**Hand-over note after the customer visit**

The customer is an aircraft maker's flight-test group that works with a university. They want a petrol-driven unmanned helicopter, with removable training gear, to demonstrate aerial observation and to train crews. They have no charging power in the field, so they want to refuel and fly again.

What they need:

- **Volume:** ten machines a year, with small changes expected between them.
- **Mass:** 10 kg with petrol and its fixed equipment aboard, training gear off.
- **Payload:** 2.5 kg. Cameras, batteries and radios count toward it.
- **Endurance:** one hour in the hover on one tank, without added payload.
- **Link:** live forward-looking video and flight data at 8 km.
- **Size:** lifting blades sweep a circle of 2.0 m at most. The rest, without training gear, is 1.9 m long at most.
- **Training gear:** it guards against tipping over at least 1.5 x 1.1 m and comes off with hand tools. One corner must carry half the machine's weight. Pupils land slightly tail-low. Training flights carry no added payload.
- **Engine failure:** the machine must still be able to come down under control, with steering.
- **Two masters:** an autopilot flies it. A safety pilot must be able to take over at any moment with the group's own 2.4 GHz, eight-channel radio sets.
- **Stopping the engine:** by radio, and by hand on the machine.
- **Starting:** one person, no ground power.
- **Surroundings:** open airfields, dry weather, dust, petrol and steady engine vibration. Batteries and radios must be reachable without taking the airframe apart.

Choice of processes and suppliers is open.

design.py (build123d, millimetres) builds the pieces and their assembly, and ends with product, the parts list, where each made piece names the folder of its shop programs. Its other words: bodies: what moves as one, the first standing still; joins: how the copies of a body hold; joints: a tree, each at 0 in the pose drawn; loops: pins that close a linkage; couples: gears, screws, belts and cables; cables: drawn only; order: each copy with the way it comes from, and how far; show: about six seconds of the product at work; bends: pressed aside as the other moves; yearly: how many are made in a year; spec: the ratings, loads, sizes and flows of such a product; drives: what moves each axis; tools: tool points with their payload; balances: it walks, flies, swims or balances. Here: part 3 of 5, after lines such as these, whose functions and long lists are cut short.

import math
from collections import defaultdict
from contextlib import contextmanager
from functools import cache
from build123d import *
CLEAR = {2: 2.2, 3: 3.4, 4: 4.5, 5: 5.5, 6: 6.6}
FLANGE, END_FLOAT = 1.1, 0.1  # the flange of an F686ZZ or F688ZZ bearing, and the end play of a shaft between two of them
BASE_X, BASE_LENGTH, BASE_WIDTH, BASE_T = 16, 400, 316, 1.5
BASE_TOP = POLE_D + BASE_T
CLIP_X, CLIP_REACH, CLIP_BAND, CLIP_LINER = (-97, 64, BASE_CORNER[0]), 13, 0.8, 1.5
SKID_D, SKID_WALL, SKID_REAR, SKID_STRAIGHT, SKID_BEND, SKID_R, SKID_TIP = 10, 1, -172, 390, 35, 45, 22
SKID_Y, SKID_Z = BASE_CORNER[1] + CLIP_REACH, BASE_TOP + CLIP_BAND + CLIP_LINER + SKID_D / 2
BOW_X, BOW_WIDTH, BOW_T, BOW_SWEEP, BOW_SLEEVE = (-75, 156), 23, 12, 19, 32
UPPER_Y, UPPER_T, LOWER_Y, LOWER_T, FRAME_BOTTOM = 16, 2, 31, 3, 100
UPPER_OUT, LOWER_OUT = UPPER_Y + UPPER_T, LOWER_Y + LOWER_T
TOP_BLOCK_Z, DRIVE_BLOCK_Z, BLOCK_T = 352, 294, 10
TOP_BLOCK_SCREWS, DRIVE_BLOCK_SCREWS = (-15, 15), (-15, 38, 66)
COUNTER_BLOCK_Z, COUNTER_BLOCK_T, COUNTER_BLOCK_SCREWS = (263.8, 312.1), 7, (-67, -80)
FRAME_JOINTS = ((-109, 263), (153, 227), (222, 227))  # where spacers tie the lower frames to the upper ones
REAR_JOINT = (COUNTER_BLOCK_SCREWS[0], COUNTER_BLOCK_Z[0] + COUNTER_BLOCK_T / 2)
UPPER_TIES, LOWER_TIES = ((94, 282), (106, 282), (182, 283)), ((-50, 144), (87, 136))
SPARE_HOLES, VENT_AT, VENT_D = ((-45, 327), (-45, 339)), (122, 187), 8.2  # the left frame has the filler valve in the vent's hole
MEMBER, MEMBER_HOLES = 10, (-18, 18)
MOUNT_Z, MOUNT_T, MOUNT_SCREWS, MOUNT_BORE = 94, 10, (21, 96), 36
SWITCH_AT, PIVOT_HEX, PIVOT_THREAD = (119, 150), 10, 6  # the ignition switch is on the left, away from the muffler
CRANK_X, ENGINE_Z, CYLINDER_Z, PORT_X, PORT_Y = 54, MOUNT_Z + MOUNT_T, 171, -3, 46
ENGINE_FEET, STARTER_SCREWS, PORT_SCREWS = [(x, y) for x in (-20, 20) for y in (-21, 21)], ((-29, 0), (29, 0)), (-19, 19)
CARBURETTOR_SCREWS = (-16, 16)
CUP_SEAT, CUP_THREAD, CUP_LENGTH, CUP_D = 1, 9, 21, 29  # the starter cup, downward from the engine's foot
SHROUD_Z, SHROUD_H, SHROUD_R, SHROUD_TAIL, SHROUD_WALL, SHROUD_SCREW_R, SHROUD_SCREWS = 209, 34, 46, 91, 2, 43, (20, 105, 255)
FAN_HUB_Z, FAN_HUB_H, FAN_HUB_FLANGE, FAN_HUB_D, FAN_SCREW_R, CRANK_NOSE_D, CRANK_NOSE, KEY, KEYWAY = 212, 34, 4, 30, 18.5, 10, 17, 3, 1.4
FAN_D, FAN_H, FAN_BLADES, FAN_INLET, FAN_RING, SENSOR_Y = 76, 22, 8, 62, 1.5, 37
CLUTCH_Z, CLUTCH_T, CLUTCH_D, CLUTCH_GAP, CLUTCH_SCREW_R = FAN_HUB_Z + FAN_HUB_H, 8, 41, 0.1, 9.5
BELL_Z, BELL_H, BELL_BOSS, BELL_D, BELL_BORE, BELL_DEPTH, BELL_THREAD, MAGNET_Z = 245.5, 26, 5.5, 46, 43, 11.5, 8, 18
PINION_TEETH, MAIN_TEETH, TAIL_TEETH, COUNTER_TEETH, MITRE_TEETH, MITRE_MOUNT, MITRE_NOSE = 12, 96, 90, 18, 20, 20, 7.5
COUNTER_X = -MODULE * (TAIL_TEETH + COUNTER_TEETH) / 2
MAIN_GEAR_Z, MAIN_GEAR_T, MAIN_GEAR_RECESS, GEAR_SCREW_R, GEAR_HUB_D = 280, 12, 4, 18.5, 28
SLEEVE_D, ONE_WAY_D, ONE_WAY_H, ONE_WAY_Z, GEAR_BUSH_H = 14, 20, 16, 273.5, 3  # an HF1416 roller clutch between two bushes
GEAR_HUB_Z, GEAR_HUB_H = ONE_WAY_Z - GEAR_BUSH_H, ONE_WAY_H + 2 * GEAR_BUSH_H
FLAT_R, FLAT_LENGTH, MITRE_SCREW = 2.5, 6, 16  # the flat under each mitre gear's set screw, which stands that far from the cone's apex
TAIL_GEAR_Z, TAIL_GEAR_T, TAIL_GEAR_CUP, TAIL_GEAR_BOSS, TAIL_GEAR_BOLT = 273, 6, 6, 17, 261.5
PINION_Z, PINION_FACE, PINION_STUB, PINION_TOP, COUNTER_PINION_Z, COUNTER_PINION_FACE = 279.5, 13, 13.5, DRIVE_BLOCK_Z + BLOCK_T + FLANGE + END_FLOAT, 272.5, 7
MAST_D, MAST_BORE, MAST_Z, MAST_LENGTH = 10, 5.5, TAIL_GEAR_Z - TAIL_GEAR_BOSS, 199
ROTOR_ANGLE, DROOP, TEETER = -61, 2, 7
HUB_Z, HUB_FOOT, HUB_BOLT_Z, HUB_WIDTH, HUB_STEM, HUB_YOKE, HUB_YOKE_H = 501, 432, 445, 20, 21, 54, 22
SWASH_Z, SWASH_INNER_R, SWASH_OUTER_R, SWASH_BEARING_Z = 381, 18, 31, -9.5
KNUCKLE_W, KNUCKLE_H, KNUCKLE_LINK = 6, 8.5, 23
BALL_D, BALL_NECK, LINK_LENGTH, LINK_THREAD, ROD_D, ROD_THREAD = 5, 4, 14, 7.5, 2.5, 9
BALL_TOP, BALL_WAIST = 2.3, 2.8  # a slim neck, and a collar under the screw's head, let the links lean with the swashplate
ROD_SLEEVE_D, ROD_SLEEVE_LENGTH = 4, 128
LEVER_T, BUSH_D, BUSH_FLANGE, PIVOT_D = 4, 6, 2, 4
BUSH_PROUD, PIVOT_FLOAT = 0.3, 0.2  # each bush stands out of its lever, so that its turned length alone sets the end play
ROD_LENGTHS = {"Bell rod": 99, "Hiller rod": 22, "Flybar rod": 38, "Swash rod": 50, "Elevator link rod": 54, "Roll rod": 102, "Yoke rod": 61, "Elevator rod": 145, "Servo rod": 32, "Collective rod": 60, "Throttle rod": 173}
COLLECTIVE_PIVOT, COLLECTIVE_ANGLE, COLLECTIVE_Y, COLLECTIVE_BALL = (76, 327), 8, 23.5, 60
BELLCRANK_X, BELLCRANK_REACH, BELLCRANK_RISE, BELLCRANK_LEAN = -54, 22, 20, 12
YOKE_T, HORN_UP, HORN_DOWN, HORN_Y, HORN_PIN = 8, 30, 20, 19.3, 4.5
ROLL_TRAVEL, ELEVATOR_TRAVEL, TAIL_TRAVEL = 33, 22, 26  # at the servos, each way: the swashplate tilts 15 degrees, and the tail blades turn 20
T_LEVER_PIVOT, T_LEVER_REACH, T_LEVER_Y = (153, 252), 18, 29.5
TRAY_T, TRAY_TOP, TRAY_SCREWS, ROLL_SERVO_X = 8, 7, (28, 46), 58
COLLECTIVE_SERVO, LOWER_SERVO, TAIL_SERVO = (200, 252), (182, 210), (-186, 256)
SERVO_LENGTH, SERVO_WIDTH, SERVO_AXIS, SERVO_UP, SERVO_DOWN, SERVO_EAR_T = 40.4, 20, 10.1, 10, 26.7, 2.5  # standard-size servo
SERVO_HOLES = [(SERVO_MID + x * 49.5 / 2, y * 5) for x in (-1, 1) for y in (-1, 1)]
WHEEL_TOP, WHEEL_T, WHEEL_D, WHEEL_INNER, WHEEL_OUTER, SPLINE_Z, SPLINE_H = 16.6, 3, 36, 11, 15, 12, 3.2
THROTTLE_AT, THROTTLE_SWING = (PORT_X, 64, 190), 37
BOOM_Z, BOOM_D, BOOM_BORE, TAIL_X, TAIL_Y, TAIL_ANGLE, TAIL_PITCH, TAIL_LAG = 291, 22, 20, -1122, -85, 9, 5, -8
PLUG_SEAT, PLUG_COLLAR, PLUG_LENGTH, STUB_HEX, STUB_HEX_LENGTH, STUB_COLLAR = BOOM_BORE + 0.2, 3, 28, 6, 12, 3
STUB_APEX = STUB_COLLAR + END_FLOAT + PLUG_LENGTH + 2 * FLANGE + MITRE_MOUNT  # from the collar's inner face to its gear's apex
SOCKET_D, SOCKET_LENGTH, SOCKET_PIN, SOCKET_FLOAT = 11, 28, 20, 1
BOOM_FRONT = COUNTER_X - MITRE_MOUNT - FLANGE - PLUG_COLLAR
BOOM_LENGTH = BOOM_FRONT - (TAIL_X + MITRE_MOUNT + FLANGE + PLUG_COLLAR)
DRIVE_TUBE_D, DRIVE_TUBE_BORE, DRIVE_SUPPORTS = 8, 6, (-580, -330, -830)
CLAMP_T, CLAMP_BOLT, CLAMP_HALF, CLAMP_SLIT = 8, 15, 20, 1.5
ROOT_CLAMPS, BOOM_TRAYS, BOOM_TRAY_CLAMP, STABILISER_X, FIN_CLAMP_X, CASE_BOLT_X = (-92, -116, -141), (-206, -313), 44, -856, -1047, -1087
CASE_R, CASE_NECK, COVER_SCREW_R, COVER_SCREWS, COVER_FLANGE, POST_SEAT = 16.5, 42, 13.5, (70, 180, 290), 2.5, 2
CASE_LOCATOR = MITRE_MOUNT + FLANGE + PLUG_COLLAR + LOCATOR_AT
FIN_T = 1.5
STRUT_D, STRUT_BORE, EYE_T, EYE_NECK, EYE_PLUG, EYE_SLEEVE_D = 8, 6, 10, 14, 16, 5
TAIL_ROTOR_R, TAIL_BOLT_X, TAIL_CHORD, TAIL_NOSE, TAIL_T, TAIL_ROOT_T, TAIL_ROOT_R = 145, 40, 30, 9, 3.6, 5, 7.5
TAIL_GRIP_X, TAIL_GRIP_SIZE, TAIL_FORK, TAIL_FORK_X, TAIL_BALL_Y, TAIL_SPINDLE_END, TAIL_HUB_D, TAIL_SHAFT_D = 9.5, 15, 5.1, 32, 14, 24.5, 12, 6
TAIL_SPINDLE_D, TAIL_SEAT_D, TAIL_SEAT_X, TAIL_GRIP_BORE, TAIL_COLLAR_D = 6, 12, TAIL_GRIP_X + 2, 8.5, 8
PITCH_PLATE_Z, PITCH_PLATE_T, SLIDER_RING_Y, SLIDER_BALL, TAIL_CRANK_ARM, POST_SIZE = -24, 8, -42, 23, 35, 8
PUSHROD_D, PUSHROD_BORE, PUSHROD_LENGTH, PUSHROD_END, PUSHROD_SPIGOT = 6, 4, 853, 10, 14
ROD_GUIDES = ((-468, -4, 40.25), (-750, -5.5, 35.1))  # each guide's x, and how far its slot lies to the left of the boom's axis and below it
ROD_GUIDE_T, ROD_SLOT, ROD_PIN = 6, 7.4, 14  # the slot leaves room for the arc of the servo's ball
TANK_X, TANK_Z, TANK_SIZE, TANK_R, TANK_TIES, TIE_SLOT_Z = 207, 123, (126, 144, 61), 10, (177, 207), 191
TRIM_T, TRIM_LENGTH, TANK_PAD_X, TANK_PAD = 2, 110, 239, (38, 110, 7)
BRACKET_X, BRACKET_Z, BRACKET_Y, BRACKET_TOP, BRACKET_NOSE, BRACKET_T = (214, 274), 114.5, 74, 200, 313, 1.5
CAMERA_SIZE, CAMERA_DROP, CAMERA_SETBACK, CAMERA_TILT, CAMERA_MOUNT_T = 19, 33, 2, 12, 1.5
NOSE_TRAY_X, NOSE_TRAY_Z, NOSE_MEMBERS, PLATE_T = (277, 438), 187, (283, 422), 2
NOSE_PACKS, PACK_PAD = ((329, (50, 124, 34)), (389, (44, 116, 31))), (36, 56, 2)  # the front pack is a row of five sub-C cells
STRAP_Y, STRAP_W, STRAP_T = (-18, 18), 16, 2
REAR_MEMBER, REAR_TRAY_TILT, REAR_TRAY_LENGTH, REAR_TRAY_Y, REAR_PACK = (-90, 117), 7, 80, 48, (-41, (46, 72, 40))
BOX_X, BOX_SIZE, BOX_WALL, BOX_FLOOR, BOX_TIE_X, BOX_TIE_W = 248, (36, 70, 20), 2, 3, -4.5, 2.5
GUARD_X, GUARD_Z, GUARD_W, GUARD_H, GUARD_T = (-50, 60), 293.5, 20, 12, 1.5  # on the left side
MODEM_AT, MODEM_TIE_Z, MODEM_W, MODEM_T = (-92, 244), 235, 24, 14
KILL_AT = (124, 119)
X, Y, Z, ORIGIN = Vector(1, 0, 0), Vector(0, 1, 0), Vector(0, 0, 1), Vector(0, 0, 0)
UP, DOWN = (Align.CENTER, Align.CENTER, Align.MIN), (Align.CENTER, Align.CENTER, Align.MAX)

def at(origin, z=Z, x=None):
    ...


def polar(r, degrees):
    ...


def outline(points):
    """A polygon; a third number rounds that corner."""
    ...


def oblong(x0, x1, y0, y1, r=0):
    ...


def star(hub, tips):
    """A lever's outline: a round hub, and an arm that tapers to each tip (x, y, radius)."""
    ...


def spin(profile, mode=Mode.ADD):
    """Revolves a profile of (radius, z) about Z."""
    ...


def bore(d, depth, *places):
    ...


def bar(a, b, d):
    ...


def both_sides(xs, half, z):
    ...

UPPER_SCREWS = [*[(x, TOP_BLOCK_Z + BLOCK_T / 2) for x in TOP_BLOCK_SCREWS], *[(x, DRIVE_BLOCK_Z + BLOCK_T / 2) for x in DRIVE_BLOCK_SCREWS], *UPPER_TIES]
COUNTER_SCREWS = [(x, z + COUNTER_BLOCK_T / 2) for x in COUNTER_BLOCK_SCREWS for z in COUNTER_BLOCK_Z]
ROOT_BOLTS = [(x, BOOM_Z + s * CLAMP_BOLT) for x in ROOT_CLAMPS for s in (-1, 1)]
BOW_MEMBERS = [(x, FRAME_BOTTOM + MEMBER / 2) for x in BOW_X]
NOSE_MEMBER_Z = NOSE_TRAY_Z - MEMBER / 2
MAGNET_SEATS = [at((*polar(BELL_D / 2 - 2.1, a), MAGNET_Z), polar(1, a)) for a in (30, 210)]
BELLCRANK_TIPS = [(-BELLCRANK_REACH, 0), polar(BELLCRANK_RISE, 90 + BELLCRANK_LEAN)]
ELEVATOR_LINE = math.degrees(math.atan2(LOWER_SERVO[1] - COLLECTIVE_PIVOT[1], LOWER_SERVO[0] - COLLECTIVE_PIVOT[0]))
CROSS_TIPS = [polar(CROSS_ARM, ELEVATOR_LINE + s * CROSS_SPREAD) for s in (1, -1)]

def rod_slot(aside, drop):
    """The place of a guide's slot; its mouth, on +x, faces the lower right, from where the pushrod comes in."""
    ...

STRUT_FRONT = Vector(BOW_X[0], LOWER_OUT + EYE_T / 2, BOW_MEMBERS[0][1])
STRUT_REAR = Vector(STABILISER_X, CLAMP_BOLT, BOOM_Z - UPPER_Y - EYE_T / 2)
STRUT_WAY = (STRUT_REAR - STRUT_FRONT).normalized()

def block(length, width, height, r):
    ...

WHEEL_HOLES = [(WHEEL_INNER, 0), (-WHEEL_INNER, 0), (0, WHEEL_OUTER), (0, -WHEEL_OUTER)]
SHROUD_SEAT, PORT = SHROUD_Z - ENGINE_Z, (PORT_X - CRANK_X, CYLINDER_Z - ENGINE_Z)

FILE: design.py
def make_crankshaft():
    seat, r = FAN_HUB_Z - ENGINE_Z, CRANK_NOSE_D / 2 - 0.01
    with BuildPart() as part:
        spin([(0, -CUP_SEAT - CUP_THREAD), (4, -CUP_SEAT - CUP_THREAD), (4, -CUP_SEAT), (6, -CUP_SEAT), (6, SHROUD_SEAT + 0.2), (8, SHROUD_SEAT + 0.2), (8, seat), (r, seat), (r, seat + CRANK_NOSE), (0, seat + CRANK_NOSE)])
        extrude(Pos(Z=seat + 2) * oblong(CRANK_NOSE_D / 2 - 1.8, 6, -KEY / 2, KEY / 2), 12, mode=Mode.SUBTRACT)
        bore(6, 13, Pos(Z=seat + CRANK_NOSE))
    return part.part


def make_starter_cup():
    """Screwed on the crankshaft, it reaches down into the starter, whose pawls catch in its four windows."""
    r = CUP_D / 2
    with BuildPart() as part:
        spin([(4, 0), (8, 0), (8, CUP_THREAD - 3), (r, CUP_THREAD - 3), (r, CUP_LENGTH), (r - 2, CUP_LENGTH), (r - 2, CUP_THREAD), (4, CUP_THREAD)])
        with PolarLocations(r - 1, 4), Locations(Pos(Z=CUP_LENGTH - 2)):
            Box(5, 8, 7, align=DOWN, mode=Mode.SUBTRACT)
    return part.part


def make_recoil_starter():
    """z points down from the engine mount. The pawls are folded, as while the engine runs; a pull on the cord swings them out into the cup."""
    floor = CUP_SEAT + CUP_LENGTH + 1 - MOUNT_T
    with BuildPart() as part:
        spin([(0, 8), (42, 8), (42, 18, 3), (26, 24, 3), (0, 24)])
        with BuildSketch():
            SlotOverall(72, 24)
            Circle(22)
        extrude(amount=8)
        bar((0, 0, -3), ORIGIN, MOUNT_BORE - 0.1)
        bore(CUP_D + 3, floor + 3, at((0, 0, -3), -Z))
        bar((0, 0, 2), (0, 0, floor), 16)  # the reel's hub
        with PolarLocations(8.5, 2), Locations(Pos(Z=4)):
            Box(4, 11, 5, align=UP)  # pawls
        bar((0, 30, 14), (0, 54, 14), 9)
        bar((-20, 56, 14), (20, 56, 14), 11)  # pull handle
        bore(CLEAR[4], 4, *[(*p, 4) for p in STARTER_SCREWS])
        bore(8, 20, *[(*p, 24) for p in STARTER_SCREWS])
    return part.part


def make_muffler():
    """x forward, y up, z outward from the exhaust port."""
    deep, wall, pipe, neck = 40, 1, (47, 23), 8
    shell = lambda inset: outline([(inset - 36, inset - 49, 9), (24, inset - 49, 9), (34, inset - 40, 9), (75 - inset, inset - 40, 9), (75 - inset, 37 - inset, 9), (inset - 36, 37 - inset, 9)])
    with BuildPart() as part:
        extrude(Pos(Z=neck + 6.2) * shell(-1.5), 1.4)  # the crimped seam of its two halves
        for inset, mode in ((0, Mode.ADD), (wall, Mode.SUBTRACT)):
            with BuildPart(mode=mode) as box:
                extrude(Pos(Z=neck + inset) * shell(inset), deep - neck - 2 * inset)
                fillet(box.faces().filter_by(Axis.Z).edges(), 6 - inset)
        extrude(oblong(-12, 12, -26, 26, 8), neck)  # its neck keeps it 10 mm from the nylon shroud
        for y in PORT_SCREWS:
            bar((0, y, neck), (0, y, deep - 1), 9)
            bar((0, y, deep - 8), (0, y, deep), 21)
        bar((pipe[0], -39.5, pipe[1]), (pipe[0], -88, pipe[1]), 16)
        bore(14, 50, at((pipe[0], -88, pipe[1]), -Y))
        bore(19, 6, *[(0, y, deep) for y in PORT_SCREWS])
        bore(CLEAR[5], deep, *[(0, y, deep) for y in PORT_SCREWS])
        bore(13, neck + wall, Pos(Z=neck + wall))
    return part.part


def make_carburettor():
    """x forward, y down, z outward from the intake port."""
    spindle, top = THROTTLE_AT[1] - PORT_Y, CYLINDER_Z - THROTTLE_AT[2]
    with BuildPart() as part:
        extrude(oblong(-22, 22, -12, 12, 8), 6)
        extrude(oblong(-10.5, 10.5, top + 0.2, 17, 3), 28)
        spin([(0, 28), (10.5, 28), (10.5, 48), (0, 48)])  # air filter
        bar((10, 11, 20), (19, 11, 20), 3.5)  # fuel nipple
        bore(13, 44, at(ORIGIN, -Z))
        bore(4.1, 28, at((0, top, spindle), -Y))
        bore(CLEAR[5], 6, *[(x, 0, 6) for x in CARBURETTOR_SCREWS])
    return part.part


def make_throttle():
    drop = CYLINDER_Z - THROTTLE_AT[2]
    with BuildPart() as part:
        extrude(star(4.5, [(WHEEL_OUTER, 0, 3)]), LEVER_T)
        bar(ORIGIN, (0, 0, drop - 8.8), 4)
        with Locations(at((0, 0, drop), polar(1, THROTTLE_SWING))):
            Cylinder(6.1, 0.6)  # butterfly
        bore(2, LEVER_T, (WHEEL_OUTER, 0, LEVER_T))
    return part.part


def make_fuel_tank():
    length, width, high = TANK_SIZE
    rear, mid = -length / 2, high / 2
    with BuildPart() as part:
        add(block(length, width, high, TANK_R))
        with Locations(Pos(Z=1.2)):
            add(block(length - 2.4, width - 2.4, high - 2.4, TANK_R - 1.2), mode=Mode.SUBTRACT)
        bar((rear + 3, 0, mid), (rear - 8, 0, mid), 26)  # stopper
        for y, end in ((-6, (rear + 14, -6, high - 6)), (6, (20, 6, 8))):  # vent and weighted pickup
            bar((rear - 16, y, mid), (rear + 6, y, mid), 3.5)
            bar((rear + 5, y, mid), end, 3)
        bar((rear - 16, 0, mid - 8), (rear + 6, 0, mid - 8), 3.5)  # filler
        with Locations((20, 6, 8)):
            Sphere(5)
    return part.part


def band(inside, width, t, head=None):
    """A closed strap round that outline, with a cable tie's head at that point."""
    with BuildPart() as part:
        extrude(offset(outline(inside), t), width / 2, both=True)
        if head:
            with Locations(head):
                Box(7, 7, width + 3)
        extrude(outline(inside), width, both=True, mode=Mode.SUBTRACT)
    return part.part


def make_tank_tie():
    half, top, slot = TANK_SIZE[1] / 2, TANK_Z + TANK_SIZE[2], TIE_SLOT_Z - 1.4
    right = [(half, TANK_Z, TANK_R), (half, top, TANK_R - 0.5), (half - TANK_R - 1, top), (LOWER_OUT + 1, slot)]
    return band(right + [(-p[0], *p[1:]) for p in right[::-1]], 6, 1.3, (-half + 10, TANK_Z - 4))


def make_edge_trim():
    """A rubber channel on the frame's edge, against which the ties draw the tank."""
    half = LOWER_T / 2
    with BuildPart() as part:
        extrude(Plane.YZ * outline([(-half - 1, -TRIM_T, 0.8), (half + 1, -TRIM_T, 0.8), (half + 1, 2.5), (half, 2.5), (half, 0), (-half, 0), (-half, 2.5), (-half - 1, 2.5)]), TRIM_LENGTH / 2, both=True)
    return part.part


def make_tank_pad():
    with BuildPart() as part:
        Box(*TANK_PAD, align=UP)
    return part.part


def make_grommet():
    """z = 0 on the frame's inside."""
    r, lip, t = VENT_D / 2, VENT_D / 2 + 1.5, LOWER_T
    with BuildPart() as part:
        spin([(2.75, -1), (lip, -1, 0.5), (lip, 0), (r, 0), (r, t), (lip, t), (lip, t + 1, 0.5), (2.75, t + 1)])
    return part.part


def make_filler_valve():
    with BuildPart() as part:
        spin([(0, -14), (1.75, -14), (1.75, -6), (6, -6), (6, 0), (4, 0), (4, 9), (2.2, 9), (2.2, 13), (0, 13)])
    return part.part


def make_cable_clip():
    """y points away from the frame, z along the cables."""
    with BuildPart() as part:
        add(band([(-4, 3, 1), (4, 3, 1), (4, 15, 1), (-4, 15, 1)], 4, 1))
        extrude(oblong(-5, 5, 0, 2.5), 7, both=True)
    return part.part


def make_autopilot_tie():
    return band([(-24, -PLATE_T), (24, -PLATE_T), (24, 0), (23, 8), (23, 29, 2.5), (-23, 29, 2.5), (-23, 8), (-24, 0)], 3.6, 1.1, (-25.5, 17))


def make_modem_tie():
    half = MODEM_W / 2
    with BuildPart() as part:
        add(band([(half, -LOWER_T), (half, MODEM_T, 2), (-half, MODEM_T, 2), (-half, -LOWER_T)], 7, 1.3))
        with BuildPart() as head:  # round, with the eye for the strap's end
            bar((-half - 7.2, MODEM_T - 7, 0), (-half - 7.2, MODEM_T + 3, 0), 14)
            fillet(head.edges().filter_by(GeomType.CIRCLE), 2)
            bore(11.4, 8.6, at((-half - 7.2, MODEM_T - 7, 0), -Y))
            with Locations((-half - 7.2, MODEM_T + 3, 0)):
                Box(1.6, 4, 7.4, mode=Mode.SUBTRACT)
    return part.part


def make_box_tie():
    """It holds the leads that pass over the box."""
    half, lid, top = BOX_SIZE[1] / 2, BOX_SIZE[2] + BOX_WALL, 38
    with BuildPart() as part:
        add(band([(-half, 1.2), (half, 1.2), (half, lid, 0.5), (10, top, 4), (-20, top, 4), (-half, lid, 0.5)], BOX_TIE_W, 1))
        with Locations((-16, top + 2.3)):
            Box(4.5, 4, BOX_TIE_W + 2)
            Box(1, 13, BOX_TIE_W, align=(Align.CENTER, Align.MIN, Align.CENTER))  # its free end
    return part.part


def strap(size, t, hump=0):
    half, high = size[0] / 2, size[2]
    top = [(half, high, 3), (half - 9, high + hump, 3), (9 - half, high + hump, 3), (-half, high, 3)] if hump else [(half, high, 3), (-half, high, 3)]
    return band([(-half, -t - PACK_PAD[2]), (half, -t - PACK_PAD[2]), *top], STRAP_W, STRAP_T)


def make_avionics_strap():
    return strap(NOSE_PACKS[0][1], PLATE_T, 18)


def make_servo_strap():
    return strap(NOSE_PACKS[1][1], PLATE_T)


def make_video_strap():
    return strap(REAR_PACK[1], BRACKET_T)


def make_avionics_pack():
    return block(*NOSE_PACKS[0][1], 3)


def make_servo_pack():
    return block(*NOSE_PACKS[1][1], 3)


def make_video_pack():
    return block(*REAR_PACK[1], 3)


def make_regulator():
    with BuildPart() as part:
        add(block(31, 62, 18, 3))
        with Locations(Pos(Z=18)), GridLocations(4.5, 0, 5, 1):  # cooling ribs
            Box(2.2, 62, 6, mode=Mode.SUBTRACT)
    return part.part


def make_autopilot():
    with BuildPart() as part:
        add(block(78, 46, 23, 2.5))
        with Locations(Pos(Z=8)):  # the seam between its halves
            Box(80, 48, 0.8, mode=Mode.SUBTRACT)
            Box(77, 45, 0.8)
        with GridLocations(80, 0, 2, 1), Locations(Pos(Z=15)):  # sockets
            Box(4, 26, 7)
    return part.part


def make_pack_pad():
    with BuildPart() as part:
        Box(*PACK_PAD, align=UP)
    return part.part


def make_isolator_pad():
    with BuildPart() as part:
        Box(76, 44, 6, align=UP)
    return part.part


def make_satellite_aerial():
    with BuildPart() as part:
        extrude(oblong(-21, 21, -19, 19, 9), 14)
        fillet(part.faces().sort_by(Axis.Z)[-1].edges(), 7)
    return part.part


def make_receiver():
    with BuildPart() as part:
        add(block(32, 40, 14, 2))
        with Locations((8, 0, 13)):
            add(block(14, 24, 10, 2))  # the block of plugs
    return part.part


def make_tail_gyro():
    return block(27, 27, 20, 2)


def make_kill_unit():
    return block(28, 18, 10, 1.5)


def make_servo_switch():
    with BuildPart() as part:
        add(block(36, 18, 7, 1.5))
        bar((14, 0, 6), (14, 0, 8), 6)
        bar((14, 0, 7), (16.5, 0, 12), 2.4)  # the toggle
        with Locations((16.5, 0, 12)):
            Sphere(2.4)
        bore(6, 5, (-6, 0, 7))  # the charging socket
    return part.part


def make_modem():
    """x forward, y up, z outward from the frame."""
    half, mid, knee = MODEM_W / 2, MODEM_T / 2, (-13, -51)
    with BuildPart() as part:
        extrude(oblong(-half, half, -18, 32, 2), MODEM_T)
        fillet(part.faces().filter_by(Axis.Z).edges(), 2 - 0.5)
        extrude(Pos(Z=MODEM_T) * oblong(3 - half, half - 3, 17, 28, 1.5), -0.8, mode=Mode.SUBTRACT)  # the window of its lamps
        with BuildPart() as housing:  # the radio's wider, thicker housing
            extrude(outline([(-21, -16.5, 2), (-21, -27, 2), (6, -27, 4), (half + 1.5, -21, 3), (half + 1.5, -16.5, 2)]), MODEM_T + 4)
            fillet(housing.faces().sort_by(Axis.Z)[-1].edges(), 1.5)
        with BuildPart():  # the aerial's stem and its knee
            loft([Plane.XZ.offset(-y) * Pos(x, mid) * oblong(-w, w, -t, t, t - 0.5) for x, y, w, t in ((-10, -26, 10, 6.5), (knee[0], knee[1], 6, 5))], ruled=True)
            bar((*knee, mid - 5.5), (*knee, mid + 5.5), 13)
        with Locations(at((*knee, mid), (-78, -14, 0))):  # whip aerial
            Cone(4.2, 3.6, 76, align=UP)
            with Locations(Pos(Z=76)):
                Sphere(3.6)
        bar((0, 31, mid), (0, 34, mid), 6)  # the lead's sleeve
    return part.part


def make_video_aerial():
    with BuildPart() as part:
        with BuildSketch():
            with Locations((40, 0)):
                Ellipse(40, 11)
            SlotOverall(20, 9)
        extrude(amount=5)
    return part.part


def make_camera():
    """It looks along +z and tilts about Y."""
    half = CAMERA_SIZE / 2
    with BuildPart() as part:
        Box(CAMERA_SIZE + 2, CAMERA_SIZE, CAMERA_SIZE - 3)
        fillet(part.edges(), 3)
        spin([(0, 0), (7.5, 0), (7.5, half), (0, half)])  # the lens holder
        bore(12, 5, Pos(Z=half))
        bore(2, 3.5, *both_sides([0], half, 0))
    return part.part


def make_camera_lens():
    with BuildPart() as part:
        spin([(0, -4), (6, -4), (6, 0), (7, 0), (7, 1.5), (6.2, 1.5), (6.2, 3), (7, 3), (7, 8), (6.4, 8.6), (5, 8.6), (4, 7), (0, 7.8)])
    return part.part


def make_camera_mount():
    """A fork that hangs from z = 0."""
    half, t = CAMERA_SIZE / 2, CAMERA_MOUNT_T
    with BuildPart() as part:
        extrude(Plane.XZ * Pos(-CAMERA_SETBACK, -CAMERA_DROP) * star(5.5, [(CAMERA_SETBACK, CAMERA_DROP - 5, 5)]), half + t, both=True)
        Box(10, 2 * (half + t), 5, align=DOWN)
        with Locations(Pos(Z=-4)):
            Box(30, 2 * half, 2 * CAMERA_DROP, align=DOWN, mode=Mode.SUBTRACT)
        extrude(oblong(-5, 5, MEMBER_HOLES[0] - 5, MEMBER_HOLES[1] + 5, 4), -t)
        bore(CLEAR[3], t, *[(0, y, 0) for y in MEMBER_HOLES])
        bore(CLEAR[2], CAMERA_SIZE + 2 * t, at((-CAMERA_SETBACK, half + t, -CAMERA_DROP), Y))
    return part.part


def make_video_transmitter():
    length, width, high = 22, 50, 36
    with BuildPart() as part:
        add(block(length, width, high, 2))
        with Locations(Pos(length / 2, 0, high / 2)), GridLocations(0, 5, 1, 8):  # cooling ribs
            Box(4, 2.5, high - 8, mode=Mode.SUBTRACT)
        with Locations(Pos(Z=high - 5)):  # the seam of its cover
            Box(length + 1, width + 1, 0.6, mode=Mode.SUBTRACT)
            Box(length - 1, width - 1, 0.6)
        bar((0, width / 2 - 1, 22), (0, width / 2 + 8, 22), 6.3)  # the aerial's SMA socket
        with Locations((0, -14, high - 1)):
            add(block(7, 12, 5, 0.8))  # the camera's plug
        bore(3, 8, *[at((0, y, 0), -Z) for y in MEMBER_HOLES])
    return part.part


def make_altimeter():
    """z points down, along its horn."""
    with BuildPart() as part:
        add(block(17, 24, 19, 2))
        spin([(0, 18), (7, 18), (7, 22), (5.5, 23), (6, 33), (9.5, 46), (9.5, 47), (8.3, 47), (4.8, 33), (0, 33)])
    return part.part


def make_speed_sensor():
    high = BELL_Z + MAGNET_Z - SHROUD_Z - SHROUD_H
    with BuildPart() as part:
        add(block(12, 8, high + 4, 1))
        bar((0, 0, high), (0, BELL_D / 2 + 1.5 - SENSOR_Y, high), 5)
    return part.part


def make_ignition_switch():
    with BuildPart() as part:
        Box(13, 8, 10, align=DOWN)
        Box(7, 0.8, 14, align=DOWN)
        spin([(0, 0), (3, 0), (3, 9), (1.2, 9), (1.5, 19), (0, 19.5)])
    return part.part


def make_panel_nut(d):
    with BuildPart() as part:
        with BuildSketch():
            RegularPolygon(d / 2 + d // 4, 6, major_radius=False)
            Circle(d / 2, mode=Mode.SUBTRACT)
        extrude(amount=2)
    return part.part


# Places, bodies, joints and the order of assembly. A piece comes in along its own +z unless another way is given.
# Screws without a lock nut go in with threadlocker; link rods lock themselves in the plastic of their links and knuckles.

places, bodies, joins, joints, loops, bends, steps = defaultdict(list), defaultdict(list, frame=[]), [], [], [], [], [[]]
FLIP, ALONG_X = Rot(X=180), Rot(Y=90)


def side(x, z, right=0, angle=0):
    """A place that faces the right side: its x is forward, its y up."""
    return at((x, -right, z), -Y, X) * Rot(Z=angle)

def left(x, z, y):
    return at((x, y, z), Y, X)


def facing(s, x, z, y):
    return left(x, z, y) if s > 0 else side(x, z, y)


def towards(place, way=Z):
    return (place * Pos(way)).position - place.position


def copy(name, place, body="frame"):
    places[name].append(place)
    bodies[body].append(label := f"{name}-{len(places[name])}")
    return label


def step(labels, way, travel=40):
    steps[-1].append({"put": labels, "path": way} if isinstance(way, list) else {"put": labels, "from": way, "travel": travel})


def put(name, place, body="frame", way=Z, travel=40, join=None):
    label = copy(name, place, body)
    step([label], towards(place, way), travel)
    if join:
        joins.append([label, *join])
    return label


def tie_on(name, place, *round_these):
    steps[-1].append({"put": [label := copy(name, place)], "in_place": "tied"})
    joins.extend([label, other, "tie"] for other in round_these)


@contextmanager
def group(name, way, travel=40):
    steps.append([])
    yield
    built = steps.pop()
    steps[-1].append({"group": name, "steps": built})
    step(["@" + name], way, travel)


def screw(name, place, body="frame"):
    return put(name, place, body, travel=float(name.rpartition("x")[2]) + 2)


def bolt(d, length, grip, place, body="frame", kind="Screw"):
    screw(f"{kind} M{d}x{length}", place, body)
    put(f"Lock nut M{d}", place * Pos(Z=-grip) * FLIP, body, travel=length - grip + 1)


def hinge(name, on, place, **more):
    joints.append({"name": name, "type": "hinge", "on": on, "moves": name, "at": place.position, "axis": towards(place), **more})


def bearing(size, place, inner_body, outer_body, way=-Z, travel=20, in_seat=None, on_shaft=None):
    """Retaining compound holds a ring to the seat or shaft that is named; other shafts slip in."""
    inner, outer = copy(f"Bearing {size} inner ring", place, inner_body), copy(f"Bearing {size} outer ring", place, outer_body)
    step([inner, outer], towards(place, way), travel)
    joins.extend([ring, other, "glue"] for ring, other in ((outer, in_seat), (inner, on_shaft)) if other)
    return inner, outer


def bushed(name, seat, body):
    """A lever on its bush, whose flange stands on the seat."""
    arm = put(name, seat * Pos(Z=BUSH_FLANGE), body)
    put("Pivot bush", seat * Pos(Z=BUSH_FLANGE), body, -Z, 10, (arm, "press"))
    return seat * Pos(Z=BUSH_FLANGE + LEVER_T)


def pivoted(name, seat, body, on, way=Z):
    with group(body, towards(seat, way), 20):
        face = bushed(name, seat, body)
    put("Pivot screw", seat, on, travel=12)
    hinge(body, on, seat)
    return face


def centre(end):
    return (end[0] * Pos(Z=BALL_NECK)).position


def ball_link(end, other, body, comes=None):
    """A link with its ball, screwed onto a rod that runs toward the other point. An end is the ball's seat and the body that has it."""
    way, axis = (other - centre(end)).normalized(), towards(end[0])
    step([copy("Ball link", at(centre(end), way, axis - way * axis.dot(way)), body), copy("Link ball", *end)], comes or -way, 10)


def ball_screw(*ends):
    for seat, body in ends:
        screw("Screw M2x10", seat * Pos(Z=BALL_NECK + BALL_TOP), body)


def close_loop(name, first, second):
    joints.append({"name": name, "type": "ball", "on": first[1], "moves": name, "at": centre(first), "axis": towards(first[0])})
    loops.append({"between": [name, second[1]], "type": "ball", "at": centre(second)})


def rod(piece, name, first, second, way=None, travel=25, screwed=2, sleeved=False):
    a, b = centre(first), centre(second)
    with group(name, way or (towards(first[0]) + towards(second[0])).normalized(), travel):
        wire = put(piece, (middle := at((a + b) / 2, b - a)) * Pos(Z=-ROD_LENGTHS[piece] / 2), name)
        if sleeved:
            put("Rod sleeve", middle * Pos(Z=-ROD_SLEEVE_LENGTH / 2), name, travel=ROD_LENGTHS[piece], join=(wire, "glue"))
        ball_link(first, b, name)
        ball_link(second, a, name)
    ball_screw(*(first, second)[:screwed])
    close_loop(name, first, second)


def hinged_link(name, seat, on, end, piece="Set screw M2.5x12"):
    """A link that swings in one plane: a knuckle on a shoulder screw, a stud or rod, and a ball link."""
    pin, axis = (seat * Pos(Z=KNUCKLE_W / 2 + 0.05)).position, towards(seat)
    way = (centre(end) - pin).normalized()
    with group(name, axis, 15):
        put("Knuckle", at(pin, axis, way.cross(axis)), name)
        put(piece, at(pin + way * (3.5 if piece in ROD_LENGTHS else 15.5), way), name, travel=8)
        ball_link(end, pin, name)
    put("Knuckle screw", seat, on, travel=12)
    hinge(name, on, seat)
    loops.append({"between": [name, end[1]], "type": "ball", "at": centre(end)})


drives = []
SERVO_RATINGS = {"Servo": {"rated": 0.4, "peak": 1.2, "speed": 750}, "Collective servo": {"rated": 0.8, "peak": 2.4, "speed": 350}}


def servo(name, on, place, wheel, travel, sheet=None, kind="Servo"):
    """Fits a servo whose wheel is turned by that angle; gives the seats for its balls."""
    parts = [copy(f"{kind} case", place, on), copy(f"{kind} output", place * Rot(Z=wheel), name)]
    step(parts, towards(place), 45)
    for p in SERVO_HOLES:
        ear = place * Pos(*p, SERVO_EAR_T)
        if sheet:
            bolt(3, 6 + 2 * sheet, SERVO_EAR_T + sheet, ear, on)
        else:
            screw("Screw M3x8", ear, on)
    put("Servo wheel", place * Rot(Z=wheel), name, travel=10)
    screw("Button screw M3x6", place * Pos(Z=WHEEL_TOP), name)
    hinge(name, on, place, range=travel)
    drives.append({"joint": name, "by": parts, **SERVO_RATINGS[kind]})
    return [(place * Rot(Z=wheel) * Pos(*p, WHEEL_TOP), name) for p in WHEEL_HOLES]


def mitre_gear(place, body, way):
    """Its set screw stands on the shaft's flat."""
    put("Mitre gear", place, body, way, 25)
    screw("Set screw M4x5", place * at((0, FLAT_R + 5, MITRE_SCREW), Y), body)


ROTOR, SWASH = Rot(Z=ROTOR_ANGLE), Pos(Z=SWASH_Z)
LEVER = side(*COLLECTIVE_PIVOT, 0, COLLECTIVE_ANGLE)
STUB = (LEVER * Pos(X=-COLLECTIVE_PIVOT[0])).position
YOKE = Pos(STUB)
SWASH_ENDS = [(SWASH * at((*polar(SWASH_OUTER_R, a), 0), polar(1, a)), "swash ring") for a in range(0, 360, 90)]
CRANK, TAIL = Pos(CRANK_X, 0, 0), side(TAIL_X, BOOM_Z, -TAIL_Y, TAIL_ANGLE)
hinge("main rotor", "frame", at((0, 0, HUB_Z), -Z))


def build_upper_chassis():
    put("Upper frame", side(0, 0, -UPPER_OUT))
    with group("top block", -Y):
        seat = put("Top block", Pos(Z=TOP_BLOCK_Z))
        bearing("6900", Pos(Z=TOP_BLOCK_Z + BLOCK_T - 6), "main rotor", "frame", Z, in_seat=seat)
    with group("drive block", -Y):
        seat = put("Drive block", Pos(Z=DRIVE_BLOCK_Z))
        bearing("6900", Pos(Z=DRIVE_BLOCK_Z), "main rotor", "frame", in_seat=seat)
        for place in (Pos(Z=DRIVE_BLOCK_Z - FLANGE), Pos(Z=DRIVE_BLOCK_Z + BLOCK_T + FLANGE) * FLIP):
            bearing("F688", CRANK * place, "crankshaft", "frame", in_seat=seat)
    for p in (*UPPER_TIES, *FRAME_JOINTS[1:]):
        put("Upper spacer", side(*p))
    put("Pivot spacer", side(*COLLECTIVE_PIVOT))
    with group("elevator yoke", -Y, 50):
        yoke = put("Elevator yoke", YOKE, "elevator yoke")
        for s in (1, -1):
            put("Dowel 4x16", YOKE * at((0, s * (COLLECTIVE_Y + LEVER_T - 16), 0), s * Y), "elevator yoke", travel=15, join=(yoke, "press"))
            hinged_link(f"{'front' if s > 0 else 'rear'} swash link", YOKE * at((s * (SWASH_OUTER_R + BALL_NECK), s * (KNUCKLE_W / 2 + 0.05), 0), -s * Y), "elevator yoke", SWASH_ENDS[1 - s], "Elevator link rod")
        put("Dowel 2x10", YOKE * at((HORN_PIN, 10 - HORN_Y - LEVER_T, 0), -Y), "elevator yoke", travel=10, join=(yoke, "glue"))
    with group("right frame", -Y):
        put("Upper frame", side(0, 0, UPPER_Y))
        put("Lever post", side(*T_LEVER_PIVOT, UPPER_OUT))
        screw("Screw M3x8", left(*T_LEVER_PIVOT, -UPPER_Y))
    put("Gear guard", Pos(0, UPPER_OUT, GUARD_Z), way=Y, travel=10)
    for s in (-1, 1):
        for p in UPPER_SCREWS:
            if s > 0 and p[1] == DRIVE_BLOCK_Z + BLOCK_T / 2 and p[0] < GUARD_X[1]:
                screw("Button screw M3x10", left(*p, UPPER_OUT + GUARD_T))
            elif p == (TOP_BLOCK_SCREWS[1], TOP_BLOCK_Z + BLOCK_T / 2):
                screw("Button screw M3x8", facing(s, *p, UPPER_OUT))  # the roll bellcrank's ball passes over its low head
            else:
                screw("Screw M3x8", facing(s, *p, UPPER_OUT))
        put("Thin nut M6", facing(s, *COLLECTIVE_PIVOT, UPPER_OUT), travel=6)


def build_gears():
    put("Mast", ROTOR * Pos(Z=MAST_Z), "main rotor", travel=130)
    put("Mast collar", ROTOR * Pos(Z=TOP_BLOCK_Z + BLOCK_T), "main rotor", travel=100)
    for s in (-1, 1):
        screw("Set screw M3x4", ROTOR * at((s * 9, 0, TOP_BLOCK_Z + BLOCK_T + 3.25), s * X), "main rotor")
    gears = Pos(Z=MAIN_GEAR_Z)
    with group("mast gears", -Z, 80):
        put("Gear sleeve", ROTOR * Pos(Z=MAST_Z), "main rotor")
        with group("main gear", -Z):
            hub = put("Gear hub", gears, "main rotor")
            put("One-way bearing", Pos(Z=ONE_WAY_Z), "main rotor", -Z, 25, (hub, "press"))
            for end in (Pos(Z=GEAR_HUB_Z), Pos(Z=GEAR_HUB_Z + GEAR_HUB_H) * FLIP):
                put("Gear bush", end, "main rotor", -Z, 10, (hub, "press"))
            put("Main gear", gears, "main rotor", -Z)
            for a in range(0, 360, 90):
                screw("Button screw M3x8", gears * at((*polar(GEAR_SCREW_R, a), MAIN_GEAR_RECESS), -Z), "main rotor")
        put("Shim 14x20x0.5", Pos(Z=GEAR_HUB_Z - 0.5), "main rotor", -Z)
        put("Tail drive gear", ROTOR * Pos(Z=TAIL_GEAR_Z), "main rotor", -Z)
    bolt(4, 30, 22, ROTOR * at((0, 11, TAIL_GEAR_BOLT), Y), "main rotor", "Rotor bolt")

    phase = ROTOR_ANGLE * -TAIL_TEETH / COUNTER_TEETH + 180 / COUNTER_TEETH
    with group("countershaft", -X, 110):
        put("Countershaft", Pos(COUNTER_X, 0, COUNTER_PINION_Z) * Rot(Z=phase), "countershaft")
        mitre_gear(Pos(COUNTER_X, 0, BOOM_Z) * Rot(Z=phase), "countershaft", Z)
        for z, way, flange in zip(COUNTER_BLOCK_Z, (-Z, Z), (COUNTER_BLOCK_T + FLANGE, -FLANGE)):
            with group(f"countershaft block at {z}", way, 15):
                seat = put("Countershaft block", Pos(Z=z))
                bearing("F686", at((COUNTER_X, 0, z + flange), way), "countershaft", "frame", in_seat=seat)
    put("Upper spacer", side(*FRAME_JOINTS[0]), way=-Y)
    hinge("countershaft", "frame", Pos(COUNTER_X, 0, BOOM_Z))
    for s in (-1, 1):
        for p in COUNTER_SCREWS:
            if p != REAR_JOINT:
                screw("Screw M3x8", facing(s, *p, UPPER_OUT))

    with group("clutch bell", -Z, 90):
        bell = put("Clutch bell", CRANK * Pos(Z=BELL_Z), "crankshaft")
        put("Pinion", CRANK * Pos(Z=PINION_Z) * Rot(Z=180 / PINION_TEETH), "crankshaft", travel=18)
        for seat in MAGNET_SEATS:
            put("Magnet 4x2", CRANK * Pos(Z=BELL_Z) * seat, "crankshaft", travel=5, join=(bell, "glue"))
        put("Clutch liner", CRANK * Pos(Z=BELL_Z), "crankshaft", -Z, 15, (bell, "glue"))
        put("Bearing 686", CRANK * Pos(Z=BELL_Z + BELL_DEPTH), "crankshaft", -Z, 20, (bell, "glue"))
    put("Washer M4", top := CRANK * Pos(Z=PINION_TOP), "crankshaft")
    screw("Screw M4x8", top * Pos(Z=0.8), "crankshaft")
    hinge("crankshaft", "frame", CRANK * Pos(Z=PINION_Z))


def build_boom():
    for x in ROOT_CLAMPS:
        put("Boom clamp", at((x, 0, BOOM_Z), X, Y), way=-Z, travel=80, join=("Boom-1", "clamp"))
    ends = (at((BOOM_FRONT + PLUG_COLLAR, 0, BOOM_Z), -X, Y), at((BOOM_FRONT - BOOM_LENGTH - PLUG_COLLAR, 0, BOOM_Z), X, -Y))
    apexes = [end * Pos(Z=-FLANGE - MITRE_MOUNT) for end in ends]
    sockets = [apex * Pos(Z=STUB_APEX + SOCKET_FLOAT) for apex in apexes]
    with group("boom", -X, 100):
        boom = put("Boom", ends[0] * Pos(Z=PLUG_COLLAR))
        with group("drive tube", -X, BOOM_LENGTH + 30):
            shaft = put("Drive tube", sockets[0] * Pos(Z=STUB_HEX_LENGTH), "drive tube")
            for x, way in zip(DRIVE_SUPPORTS, (-Z, -Z, Z)):
                bearing("688", place := at((x, 0, BOOM_Z), -X), "drive tube", "frame", way, 520, on_shaft=shaft)
                put("Bearing holder", place, way=way, travel=520, join=(boom, "press"))
            for place in sockets:
                put("Drive socket", place, "drive tube", -Z, 20, (shaft, "glue"))
                put("Dowel 2x10", place * at((0, -5, SOCKET_PIN), Y), "drive tube", travel=12, join=(shaft, "glue"))
        for k, (end, apex) in enumerate(zip(ends, apexes)):
            with group(f"boom plug {k + 1}", towards(end, -Z), 55):
                seat = put("Boom plug", end)
                bearing("F686", end * Pos(Z=-FLANGE), "drive tube", "frame", in_seat=seat)
                bearing("F686", end * Pos(Z=PLUG_LENGTH + FLANGE) * FLIP, "drive tube", "frame", in_seat=seat)
                put("Drive stub", apex * Pos(Z=STUB_APEX) * Rot(Y=180), "drive tube", -Z, 50)
                mitre_gear(apex, "drive tube", -Z)
        for x in [x + s * BOOM_TRAY_CLAMP for x in BOOM_TRAYS for s in (1, -1)]:
            put("Boom clamp", at((x, 0, BOOM_Z), -X, Z), travel=x - TAIL_X, join=(boom, "clamp"))
        for name, (x, *_) in zip(("Front rod guide", "Rear rod guide"), ROD_GUIDES):
            put(name, at((x, 0, BOOM_Z), -X, Y), travel=x - TAIL_X, join=(boom, "glue"))
        put("Boom clamp", at((STABILISER_X, 0, BOOM_Z), -X, Z), travel=STABILISER_X - TAIL_X, join=(boom, "clamp"))
        put("Boom clamp", at((FIN_CLAMP_X, 0, BOOM_Z), X, Y), way=-Z, travel=80, join=(boom, "clamp"))
    screw("Screw M3x12", left(ROOT_CLAMPS[0], BOOM_Z, UPPER_OUT))  # through frame, clamp and boom into the plug: it sets the front mesh
    hinge("drive tube", "frame", at((BOOM_FRONT, 0, BOOM_Z), X))
    for x in BOOM_TRAYS:
        put("Boom tray", Pos(x, 0, BOOM_Z + UPPER_Y))
        for a in (-1, 1):
            for b in (-1, 1):
                bolt(3, 40, PLATE_T + 2 * UPPER_Y, Pos(x + a * BOOM_TRAY_CLAMP, b * CLAMP_BOLT, BOOM_Z + UPPER_Y + PLATE_T))
    put("Tail servo plate", side(0, 0, -UPPER_OUT - PLATE_T), way=-Z)
    for x, z in ROOT_BOLTS:
        bolt(3, 45, 2 * UPPER_OUT + PLATE_T * (x != ROOT_CLAMPS[0] and z < BOOM_Z), side(x, z, UPPER_OUT))


def build_engine():
    engine = CRANK * Pos(Z=ENGINE_Z)
    hub, clutch = CRANK * Pos(Z=FAN_HUB_Z), CRANK * Pos(Z=CLUTCH_Z)
    with group("engine", -Z, 60):
        step([copy("Engine", engine), copy("Crankshaft", engine, "crankshaft")], Z)
        put("Key", hub * Pos(CRANK_NOSE_D / 2 - 1.8 + KEY / 2, 0, 2), "crankshaft", X, 10)
        put("Fan hub", hub, "crankshaft", travel=25)
        put("Thick washer", hub * Pos(Z=CRANK_NOSE + 1), "crankshaft", travel=25)
        screw("Screw M6x12", hub * Pos(Z=CRANK_NOSE + 4), "crankshaft")
        put("Fan", hub * Pos(Z=FAN_HUB_FLANGE), "crankshaft")
        for a in range(0, 360, 90):
            screw("Button screw M3x8", hub * Pos(*polar(FAN_SCREW_R, a), FAN_HUB_FLANGE + 3), "crankshaft")
        with group("clutch", Z, 20):
            shoe = put("Clutch shoe", clutch, "crankshaft")
            put("Clutch pilot", clutch, "crankshaft", -Z, 20, (shoe, "press"))
        for x in (-CLUTCH_SCREW_R, CLUTCH_SCREW_R):
            screw("Button screw M4x16", clutch * Pos(x, 0, CLUTCH_T), "crankshaft")
        shroud = put("Fan shroud", CRANK * Pos(Z=SHROUD_Z), travel=60)
        for a in SHROUD_SCREWS:
            screw("Tapping screw 2.9x9.5", CRANK * at((*polar(SHROUD_SCREW_R, a), SHROUD_Z - 3), -Z))
        put("Engine mount", mount := CRANK * Pos(Z=MOUNT_Z), way=-Z)
        for p in ENGINE_FEET:
            screw("Screw M5x20", mount * at((*p, 0), -Z))
        put("Starter cup", engine * at((0, 0, -CUP_SEAT), -Z), "crankshaft", travel=15)
        put("Recoil starter", mount * at(ORIGIN, -Z, -X))
        for p in STARTER_SCREWS:
            screw("Screw M4x12", mount * at((*p, -4), -Z))
    put("Speed sensor", CRANK * Pos(0, SENSOR_Y, SHROUD_Z + SHROUD_H), way=Y, join=(shroud, "glue"))


def build_lower_chassis():
    for s in (1, -1):
        for p in (*FRAME_JOINTS, REAR_JOINT):
            put("Frame spacer", facing(s, *p, UPPER_OUT))
        with group(f"lower frame {s + 2}", s * Y, 60):
            frame = put("Lower frame", side(0, 0, -LOWER_OUT if s > 0 else LOWER_Y))
            put("Edge trim", Pos(TANK_X, s * (LOWER_Y + LOWER_T / 2), TANK_Z + TANK_SIZE[2] + TRIM_T), way=-Z, travel=10, join=(frame, "glue"))
            if s > 0:
                for name, nut, p in (("Filler valve", "Valve nut", VENT_AT), ("Ignition switch", "Switch nut", SWITCH_AT)):
                    put(name, left(*p, LOWER_Y), way=-Z, travel=22)
                    put(nut, left(*p, LOWER_OUT), travel=20)
                put("Kill unit", side(*KILL_AT, -LOWER_Y), join=(frame, "glue"))
            else:
                put("Grommet", side(*VENT_AT, LOWER_Y), travel=8, join=(frame, "snap"))
        for p in (*FRAME_JOINTS, REAR_JOINT):
            screw("Screw M3x25", facing(s, *p, LOWER_OUT))
        for x in MOUNT_SCREWS:
            screw("Button screw M4x12", facing(s, x, MOUNT_Z + MOUNT_T / 2, LOWER_OUT))
        if s > 0:
            for p in LOWER_TIES:
                put("Lower spacer", side(*p), travel=80)
            for (x, z), tilt in (*[(p, 0) for p in BOW_MEMBERS], (REAR_MEMBER, REAR_TRAY_TILT), ((NOSE_MEMBERS[0], NOSE_MEMBER_Z), 0)):
                put("Cross member", Pos(x, 0, z) * Rot(Y=tilt), way=-Y, travel=80)
            put("Fuel tank", Pos(TANK_X, 0, TANK_Z), way=-Y, travel=150)
    for s in (1, -1):
        for p in (*LOWER_TIES, BOW_MEMBERS[1], REAR_MEMBER, (NOSE_MEMBERS[0], NOSE_MEMBER_Z)):
            screw("Screw M3x8", facing(s, *p, LOWER_OUT))
    for x in TANK_TIES:
        tie_on("Tank tie", at((x, 0, 0), X, Y), "Fuel tank-1", "Lower frame-1")
    put("Muffler", port := side(PORT_X, CYLINDER_Z, PORT_Y))
    for y in PORT_SCREWS:
        screw("Screw M5x45", port * Pos(0, y, 34))
    port, throttle = left(PORT_X, CYLINDER_Z, PORT_Y), Pos(THROTTLE_AT) * Rot(Z=90 - THROTTLE_SWING)
    step([copy("Carburettor", port), copy("Throttle", throttle, "throttle valve")], Y)
    for x in CARBURETTOR_SCREWS:
        screw("Screw M5x16", port * Pos(x, 0, 6))
    hinge("throttle valve", "frame", throttle)
    wheel = servo("throttle", "frame", left(*LOWER_SERVO, LOWER_OUT) * Rot(Z=180), THROTTLE_SWING, [-2 * THROTTLE_SWING, 0], LOWER_T)
    rod("Throttle rod", "throttle rod", wheel[2], (throttle * Pos(WHEEL_OUTER, 0, LEVER_T), "throttle valve"))


def build_landing_gear():
    with group("landing gear", -Z):
        skids = [put("Skid", Pos(SKID_REAR, s * SKID_Y, SKID_Z)) for s in (-1, 1)]
        for clip_x, bow_x in zip(CLIP_X[::-1], (*BOW_X[::-1], None)):  # all are pushed on from the rear
            for s, skid in zip((-1, 1), skids):
                place = Pos(BASE_X + clip_x, s * SKID_Y, BASE_TOP) * Rot(Z=-90 * s)
                step([copy("Clip band", place), liner := copy("Clip liner", place)], -X, BASE_X + clip_x - SKID_REAR + 20)
                joins.append([liner, skid, "clamp"])
            if bow_x:
                bow = put("Landing bow", Pos(bow_x, 0, FRAME_BOTTOM), way=-X, travel=bow_x - SKID_REAR + 50)
                joins.extend([skid, bow, "glue"] for skid in skids)
    for x in BOW_X:
        for y in MEMBER_HOLES:
            put("Washer M3", place := at((x, y, FRAME_BOTTOM - BOW_T), -Z), travel=5)
            screw("Screw M3x20", place * Pos(Z=0.5))


def build_tail():
    case = side(TAIL_X, BOOM_Z)
    put("Tail case", case, way=-X, join=("Boom-1", "clamp"))
    screw("Screw M3x10", case * Pos(CASE_LOCATOR, 0, UPPER_Y))  # through case and boom into the plug: it sets the rear mesh
    with group("tail shaft", Y, 130):
        put("Tail shaft", shaft := case * Rot(Z=TAIL_ANGLE), "tail rotor")
        mitre_gear(shaft * Rot(Y=180), "tail rotor", Z)
    for s in (-1, 1):
        cover = facing(s, TAIL_X, BOOM_Z, UPPER_Y)
        with group(f"case cover {s + 2}", s * Y, 90):
            seat = put("Case cover", cover)
            bearing("F686", cover * Pos(Z=MITRE_MOUNT - UPPER_Y), "tail rotor", "frame", in_seat=seat)
        for a in COVER_SCREWS:
            screw("Screw M2x8", cover * Pos(*polar(COVER_SCREW_R, a), COVER_FLANGE))
    hinge("tail rotor", "frame", TAIL)
    put("Fin", side(0, 0, -UPPER_Y - FIN_T), way=-Z)
    for x, s in ((FIN_CLAMP_X, -1), (FIN_CLAMP_X, 1), (CASE_BOLT_X, 1)):
        bolt(3, 40, 2 * UPPER_Y + FIN_T, side(x, BOOM_Z + s * CLAMP_BOLT, UPPER_Y))
    put("Bellcrank post", Pos(CASE_BOLT_X, -UPPER_Y, BOOM_Z - CLAMP_BOLT), way=-Y)
    screw("Screw M3x40", left(CASE_BOLT_X, BOOM_Z - CLAMP_BOLT, UPPER_Y + FIN_T))

    ring, plate = side(TAIL_X, BOOM_Z, -SLIDER_RING_Y), TAIL * Pos(Z=PITCH_PLATE_Z)
    grips = [TAIL * Rot(Z=180 * k) * Rot(X=-TAIL_PITCH) for k in range(2)]
    ends = [(grip * at((TAIL_GRIP_X, TAIL_BALL_Y, 0), -X), f"tail blade {k + 1}") for k, grip in enumerate(grips)]
    ball = (ring * at((0, BALL_NECK - SLIDER_BALL, 0), -Y), "slider ring")
    joints.append({"name": "tail slider", "type": "slide", "on": "tail rotor", "moves": "tail slider", "at": ring.position, "axis": -Y})
    hinge("slider ring", "tail slider", ring)
    with group("tail slider", -Y, 70):
        sleeve = put("Tail slider", ring, "tail slider")
        with group("slider ring", Y, 15):
            seat = put("Slider ring", ring, "slider ring")
            bearing("688", ring * Pos(Z=-2.5), "tail slider", "slider ring", in_seat=seat, on_shaft=sleeve)
        put("Pitch plate", plate, "tail slider", travel=15, join=(sleeve, "press"))
        for k, end in enumerate(ends):
            hinged_link(f"tail link {k + 1}", plate * Rot(Z=180 * k) * at((TAIL_GRIP_X - BALL_NECK - KNUCKLE_W / 2 - 0.05, TAIL_BALL_Y, 0), X), "tail slider", end)
    with group("tail hub", -Y, 30):
        put("Tail hub", TAIL * ALONG_X, "tail rotor")
        for k, grip in enumerate(grips):
            body, axis = f"tail blade {k + 1}", grip * ALONG_X
            with group(body, towards(axis), 25):
                seat = put("Tail grip", grip, body)
                for x in (TAIL_SEAT_X, TAIL_SEAT_X + 4):
                    bearing("MR126", axis * Pos(Z=x), "tail rotor", body, Z, 40, in_seat=seat)
                put("Shim 9x12x0.5", axis * Pos(Z=TAIL_SEAT_X + 8), body)  # on the outer ring only
                step([copy("Thrust bearing F6-12M housing washer", axis * Pos(Z=TAIL_SPINDLE_END - 4.5), body), copy("Thrust bearing F6-12M shaft washer", axis * Pos(Z=TAIL_SPINDLE_END - 2.25), "tail rotor")], towards(axis))
            put("Shim 3x11x1", axis * Pos(Z=TAIL_SPINDLE_END), "tail rotor", travel=25)
            screw("Screw M3x8", axis * Pos(Z=TAIL_SPINDLE_END + 1), "tail rotor")
            root = grip * Pos(X=TAIL_BOLT_X) * Rot(Z=TAIL_LAG) * FLIP
            put("Tail blade", root, body, X, 20)
            bolt(3, 20, TAIL_GRIP_SIZE, grip * Pos(TAIL_BOLT_X, 0, TAIL_GRIP_SIZE / 2), body, "Rotor bolt")
            hinge(body, "tail rotor", axis)
    for s in (-1, 1):
        screw("Set screw M3x6", TAIL * at((0, s * TAIL_HUB_D / 2, 0), s * Y), "tail rotor")
    ball_screw(*ends)
    seat = at((CASE_BOLT_X, SLIDER_RING_Y, BOOM_Z - CLAMP_BOLT - POST_SIZE / 2), -Z, X)
    with group("tail bellcrank", -Z, 20):
        crank = bushed("Tail bellcrank", seat, "tail bellcrank")
        step([cup := copy("Ball cup", Pos(centre(ball)), "tail bellcrank"), copy("Slider ball", *ball)], Z, 10)
        joins.append([cup, "Tail bellcrank-1", "press"])
    put("Pivot screw", seat, travel=12)
    ball_screw(ball)
    hinge("tail bellcrank", "frame", seat)
    loops.append({"between": ["slider ring", "tail bellcrank"], "type": "ball", "at": centre(ball)})

    first = servo("tail pitch", "frame", side(*TAIL_SERVO, -UPPER_OUT, 180), 90, [-TAIL_TRAVEL, TAIL_TRAVEL], PLATE_T)[0]
    second = (crank * Pos(0, -TAIL_CRANK_ARM), "tail bellcrank")
    a, b = centre(first), centre(second)
    with group("tail pushrod", (-Y - Z).normalized(), 30):
        shaft = put("Tail pushrod", middle := at((a + b) / 2, b - a) * Pos(Z=-PUSHROD_LENGTH / 2), "tail pushrod")
        for end, other, place in ((first, b, middle * FLIP), (second, a, middle * Pos(Z=PUSHROD_LENGTH))):
            put("Pushrod end", place, "tail pushrod", travel=20, join=(shaft, "glue"))
            screw("Set screw M2.5x12", place * Pos(Z=PUSHROD_END + 6.5), "tail pushrod")
            ball_link(end, other, "tail pushrod")
    ball_screw(first, second)
    close_loop("tail pushrod", first, second)
    for name, (x, *slot) in zip(("Front rod guide", "Rear rod guide"), ROD_GUIDES):
        put("Dowel 2x14", at((x, 0, BOOM_Z), -X, Y) * rod_slot(*slot) * at((ROD_SLOT / 2 + 1, ROD_PIN / 2, 0), -Y), travel=16, join=(f"{name}-1", "glue"))

    top = BOOM_Z + UPPER_Y
    put("Stabiliser", Pos(STABILISER_X, 0, top))
    for s in (-1, 1):
        front, rear, way = (Vector(v.X, s * v.Y, v.Z) for v in (STRUT_FRONT, STRUT_REAR, STRUT_WAY))
        with group(f"strut {s + 2}", s * Y, 30):
            strut = put("Boom strut", at(front + way * EYE_NECK, way))
            for name, place, out in (("Front strut eye", at(front, -s * Y, (way.X, 0, way.Z)), -way), ("Rear strut eye", at(rear, -Z, (-way.X, -way.Y, 0)), way)):
                step([eye := copy(name, place)], out, 20)
                joins.append([eye, strut, "glue"])
                put("Spacer M3x10", place * Pos(Z=-EYE_T / 2), travel=12, join=(eye, "glue"))
        screw("Screw M3x20", facing(s, *BOW_MEMBERS[0], LOWER_OUT + EYE_T))
        bolt(3, 50, FIN_T + 2 * UPPER_Y + EYE_T, Pos(STABILISER_X, s * CLAMP_BOLT, top + FIN_T))


def build_controls():
    horn = side(STUB.X, STUB.Z, HORN_Y)
    put("Elevator horn", horn, "elevator yoke", travel=15, join=("Dowel 4x16-2", "press"))
    for s in (1, -1):  # the arm on the right side, then the left
        arm = LEVER * Pos(Z=COLLECTIVE_Y if s > 0 else -COLLECTIVE_Y - LEVER_T)
        with group(f"collective arm {s + 2}", -s * Y, 20):
            seat = put("Collective arm", arm, "collective lever")
            put("Pivot bush", LEVER * at((0, 0, s * COLLECTIVE_Y), s * Z), "collective lever", -Z, 10, (seat, "press"))
            bearing("684", arm * Pos(X=-COLLECTIVE_PIVOT[0]), "elevator yoke", "collective lever", in_seat=seat)
    put("Pivot screw", left(*COLLECTIVE_PIVOT, COLLECTIVE_Y - BUSH_FLANGE), travel=12)
    hinge("collective lever", "frame", LEVER)
    hinge("elevator yoke", "collective lever", horn)
    tray = LEVER * at((ROLL_SERVO_X, TRAY_TOP, 0), Y, X)
    put("Servo tray", tray, "collective lever")
    for place in both_sides([x - ROLL_SERVO_X for x in TRAY_SCREWS], COLLECTIVE_Y + LEVER_T, -TRAY_T / 2):
        screw("Screw M3x10", tray * place, "collective lever")
    wheel, side_rods = servo("roll", "collective lever", tray, 0, [-ROLL_TRAVEL, ROLL_TRAVEL]), []
    for s, name, far, swash in ((1, "right", wheel[3], SWASH_ENDS[3]), (-1, "left", wheel[2], SWASH_ENDS[1])):
        body, seat = f"{name} bellcrank", LEVER * at((BELLCRANK_X, 0, s * (COLLECTIVE_Y + LEVER_T)), s * Z)
        crank = LEVER * Pos(BELLCRANK_X, 0, s * (COLLECTIVE_Y + BUSH_FLANGE + 1.5 * LEVER_T))
        with group(body, -s * Y, 45):
            plate = put("Roll bellcrank", crank * Pos(Z=-LEVER_T / 2), body)
            put("Pivot bush", seat * Pos(Z=BUSH_FLANGE), body, -Z, 10, (plate, "press"))
            rod("Roll rod", f"{name} roll rod", (crank * at((*BELLCRANK_TIPS[1], -s * LEVER_T / 2), -s * Z), body), far, s * Y, screwed=1)
        put("Pivot screw", seat, "collective lever", travel=12)
        ball_screw(far)
        hinge(body, "collective lever", seat)
        side_rods.append((f"{name} swash rod", (crank * at((*BELLCRANK_TIPS[0], s * LEVER_T / 2), s * Z), body), swash))

    seat = side(*COLLECTIVE_PIVOT, COLLECTIVE_Y + LEVER_T + BUSH_PROUD + PIVOT_FLOAT)
    horn_ends = [(horn * Pos(0, z, LEVER_T), "elevator yoke") for z in (HORN_UP, -HORN_DOWN)]
    with group("cross lever", -Y, 30):
        face = bushed("Cross lever", seat, "cross lever")
        for name, z, end in zip(("upper", "lower"), (HORN_UP, -HORN_DOWN), horn_ends):
            rod("Yoke rod", f"{name} yoke rod", (face * at((0, z, -LEVER_T), -Z), "cross lever"), end, Y, screwed=1)
    put("Long pivot screw", side(*COLLECTIVE_PIVOT, COLLECTIVE_Y - BUSH_FLANGE), travel=18)
    ball_screw(*horn_ends)
    hinge("cross lever", "frame", seat)
    for ends in side_rods:
        rod("Swash rod", *ends, screwed=1)

    elevator_wheel = servo("elevator", "frame", side(*LOWER_SERVO, LOWER_OUT, 180), ELEVATOR_LINE - 180, [-ELEVATOR_TRAVEL, ELEVATOR_TRAVEL], LOWER_T)
    swing = math.degrees(math.asin(polar(COLLECTIVE_BALL, COLLECTIVE_ANGLE)[1] / T_LEVER_REACH))
    wheel = servo("collective", "frame", side(*COLLECTIVE_SERVO, UPPER_OUT), 90 - swing, [0, round(2 * swing)], UPPER_T, "Collective servo")
    tee = pivoted("T lever", side(*T_LEVER_PIVOT, T_LEVER_Y, -swing), "t lever", "frame")
    for name, s, end in zip(("upper", "lower"), (1, -1), wheel):
        rod("Servo rod", f"{name} servo rod", end, (tee * Pos(0, s * WHEEL_INNER), "t lever"))
    rod("Collective rod", "collective rod", (tee * Pos(X=-T_LEVER_REACH), "t lever"), (LEVER * Pos(COLLECTIVE_BALL, 0, COLLECTIVE_Y + LEVER_T), "collective lever"))
    for name, tip, end in zip(("upper", "lower"), CROSS_TIPS, elevator_wheel[2:]):
        rod("Elevator rod", f"{name} elevator rod", end, (face * Pos(tip), "cross lever"), sleeved=True)
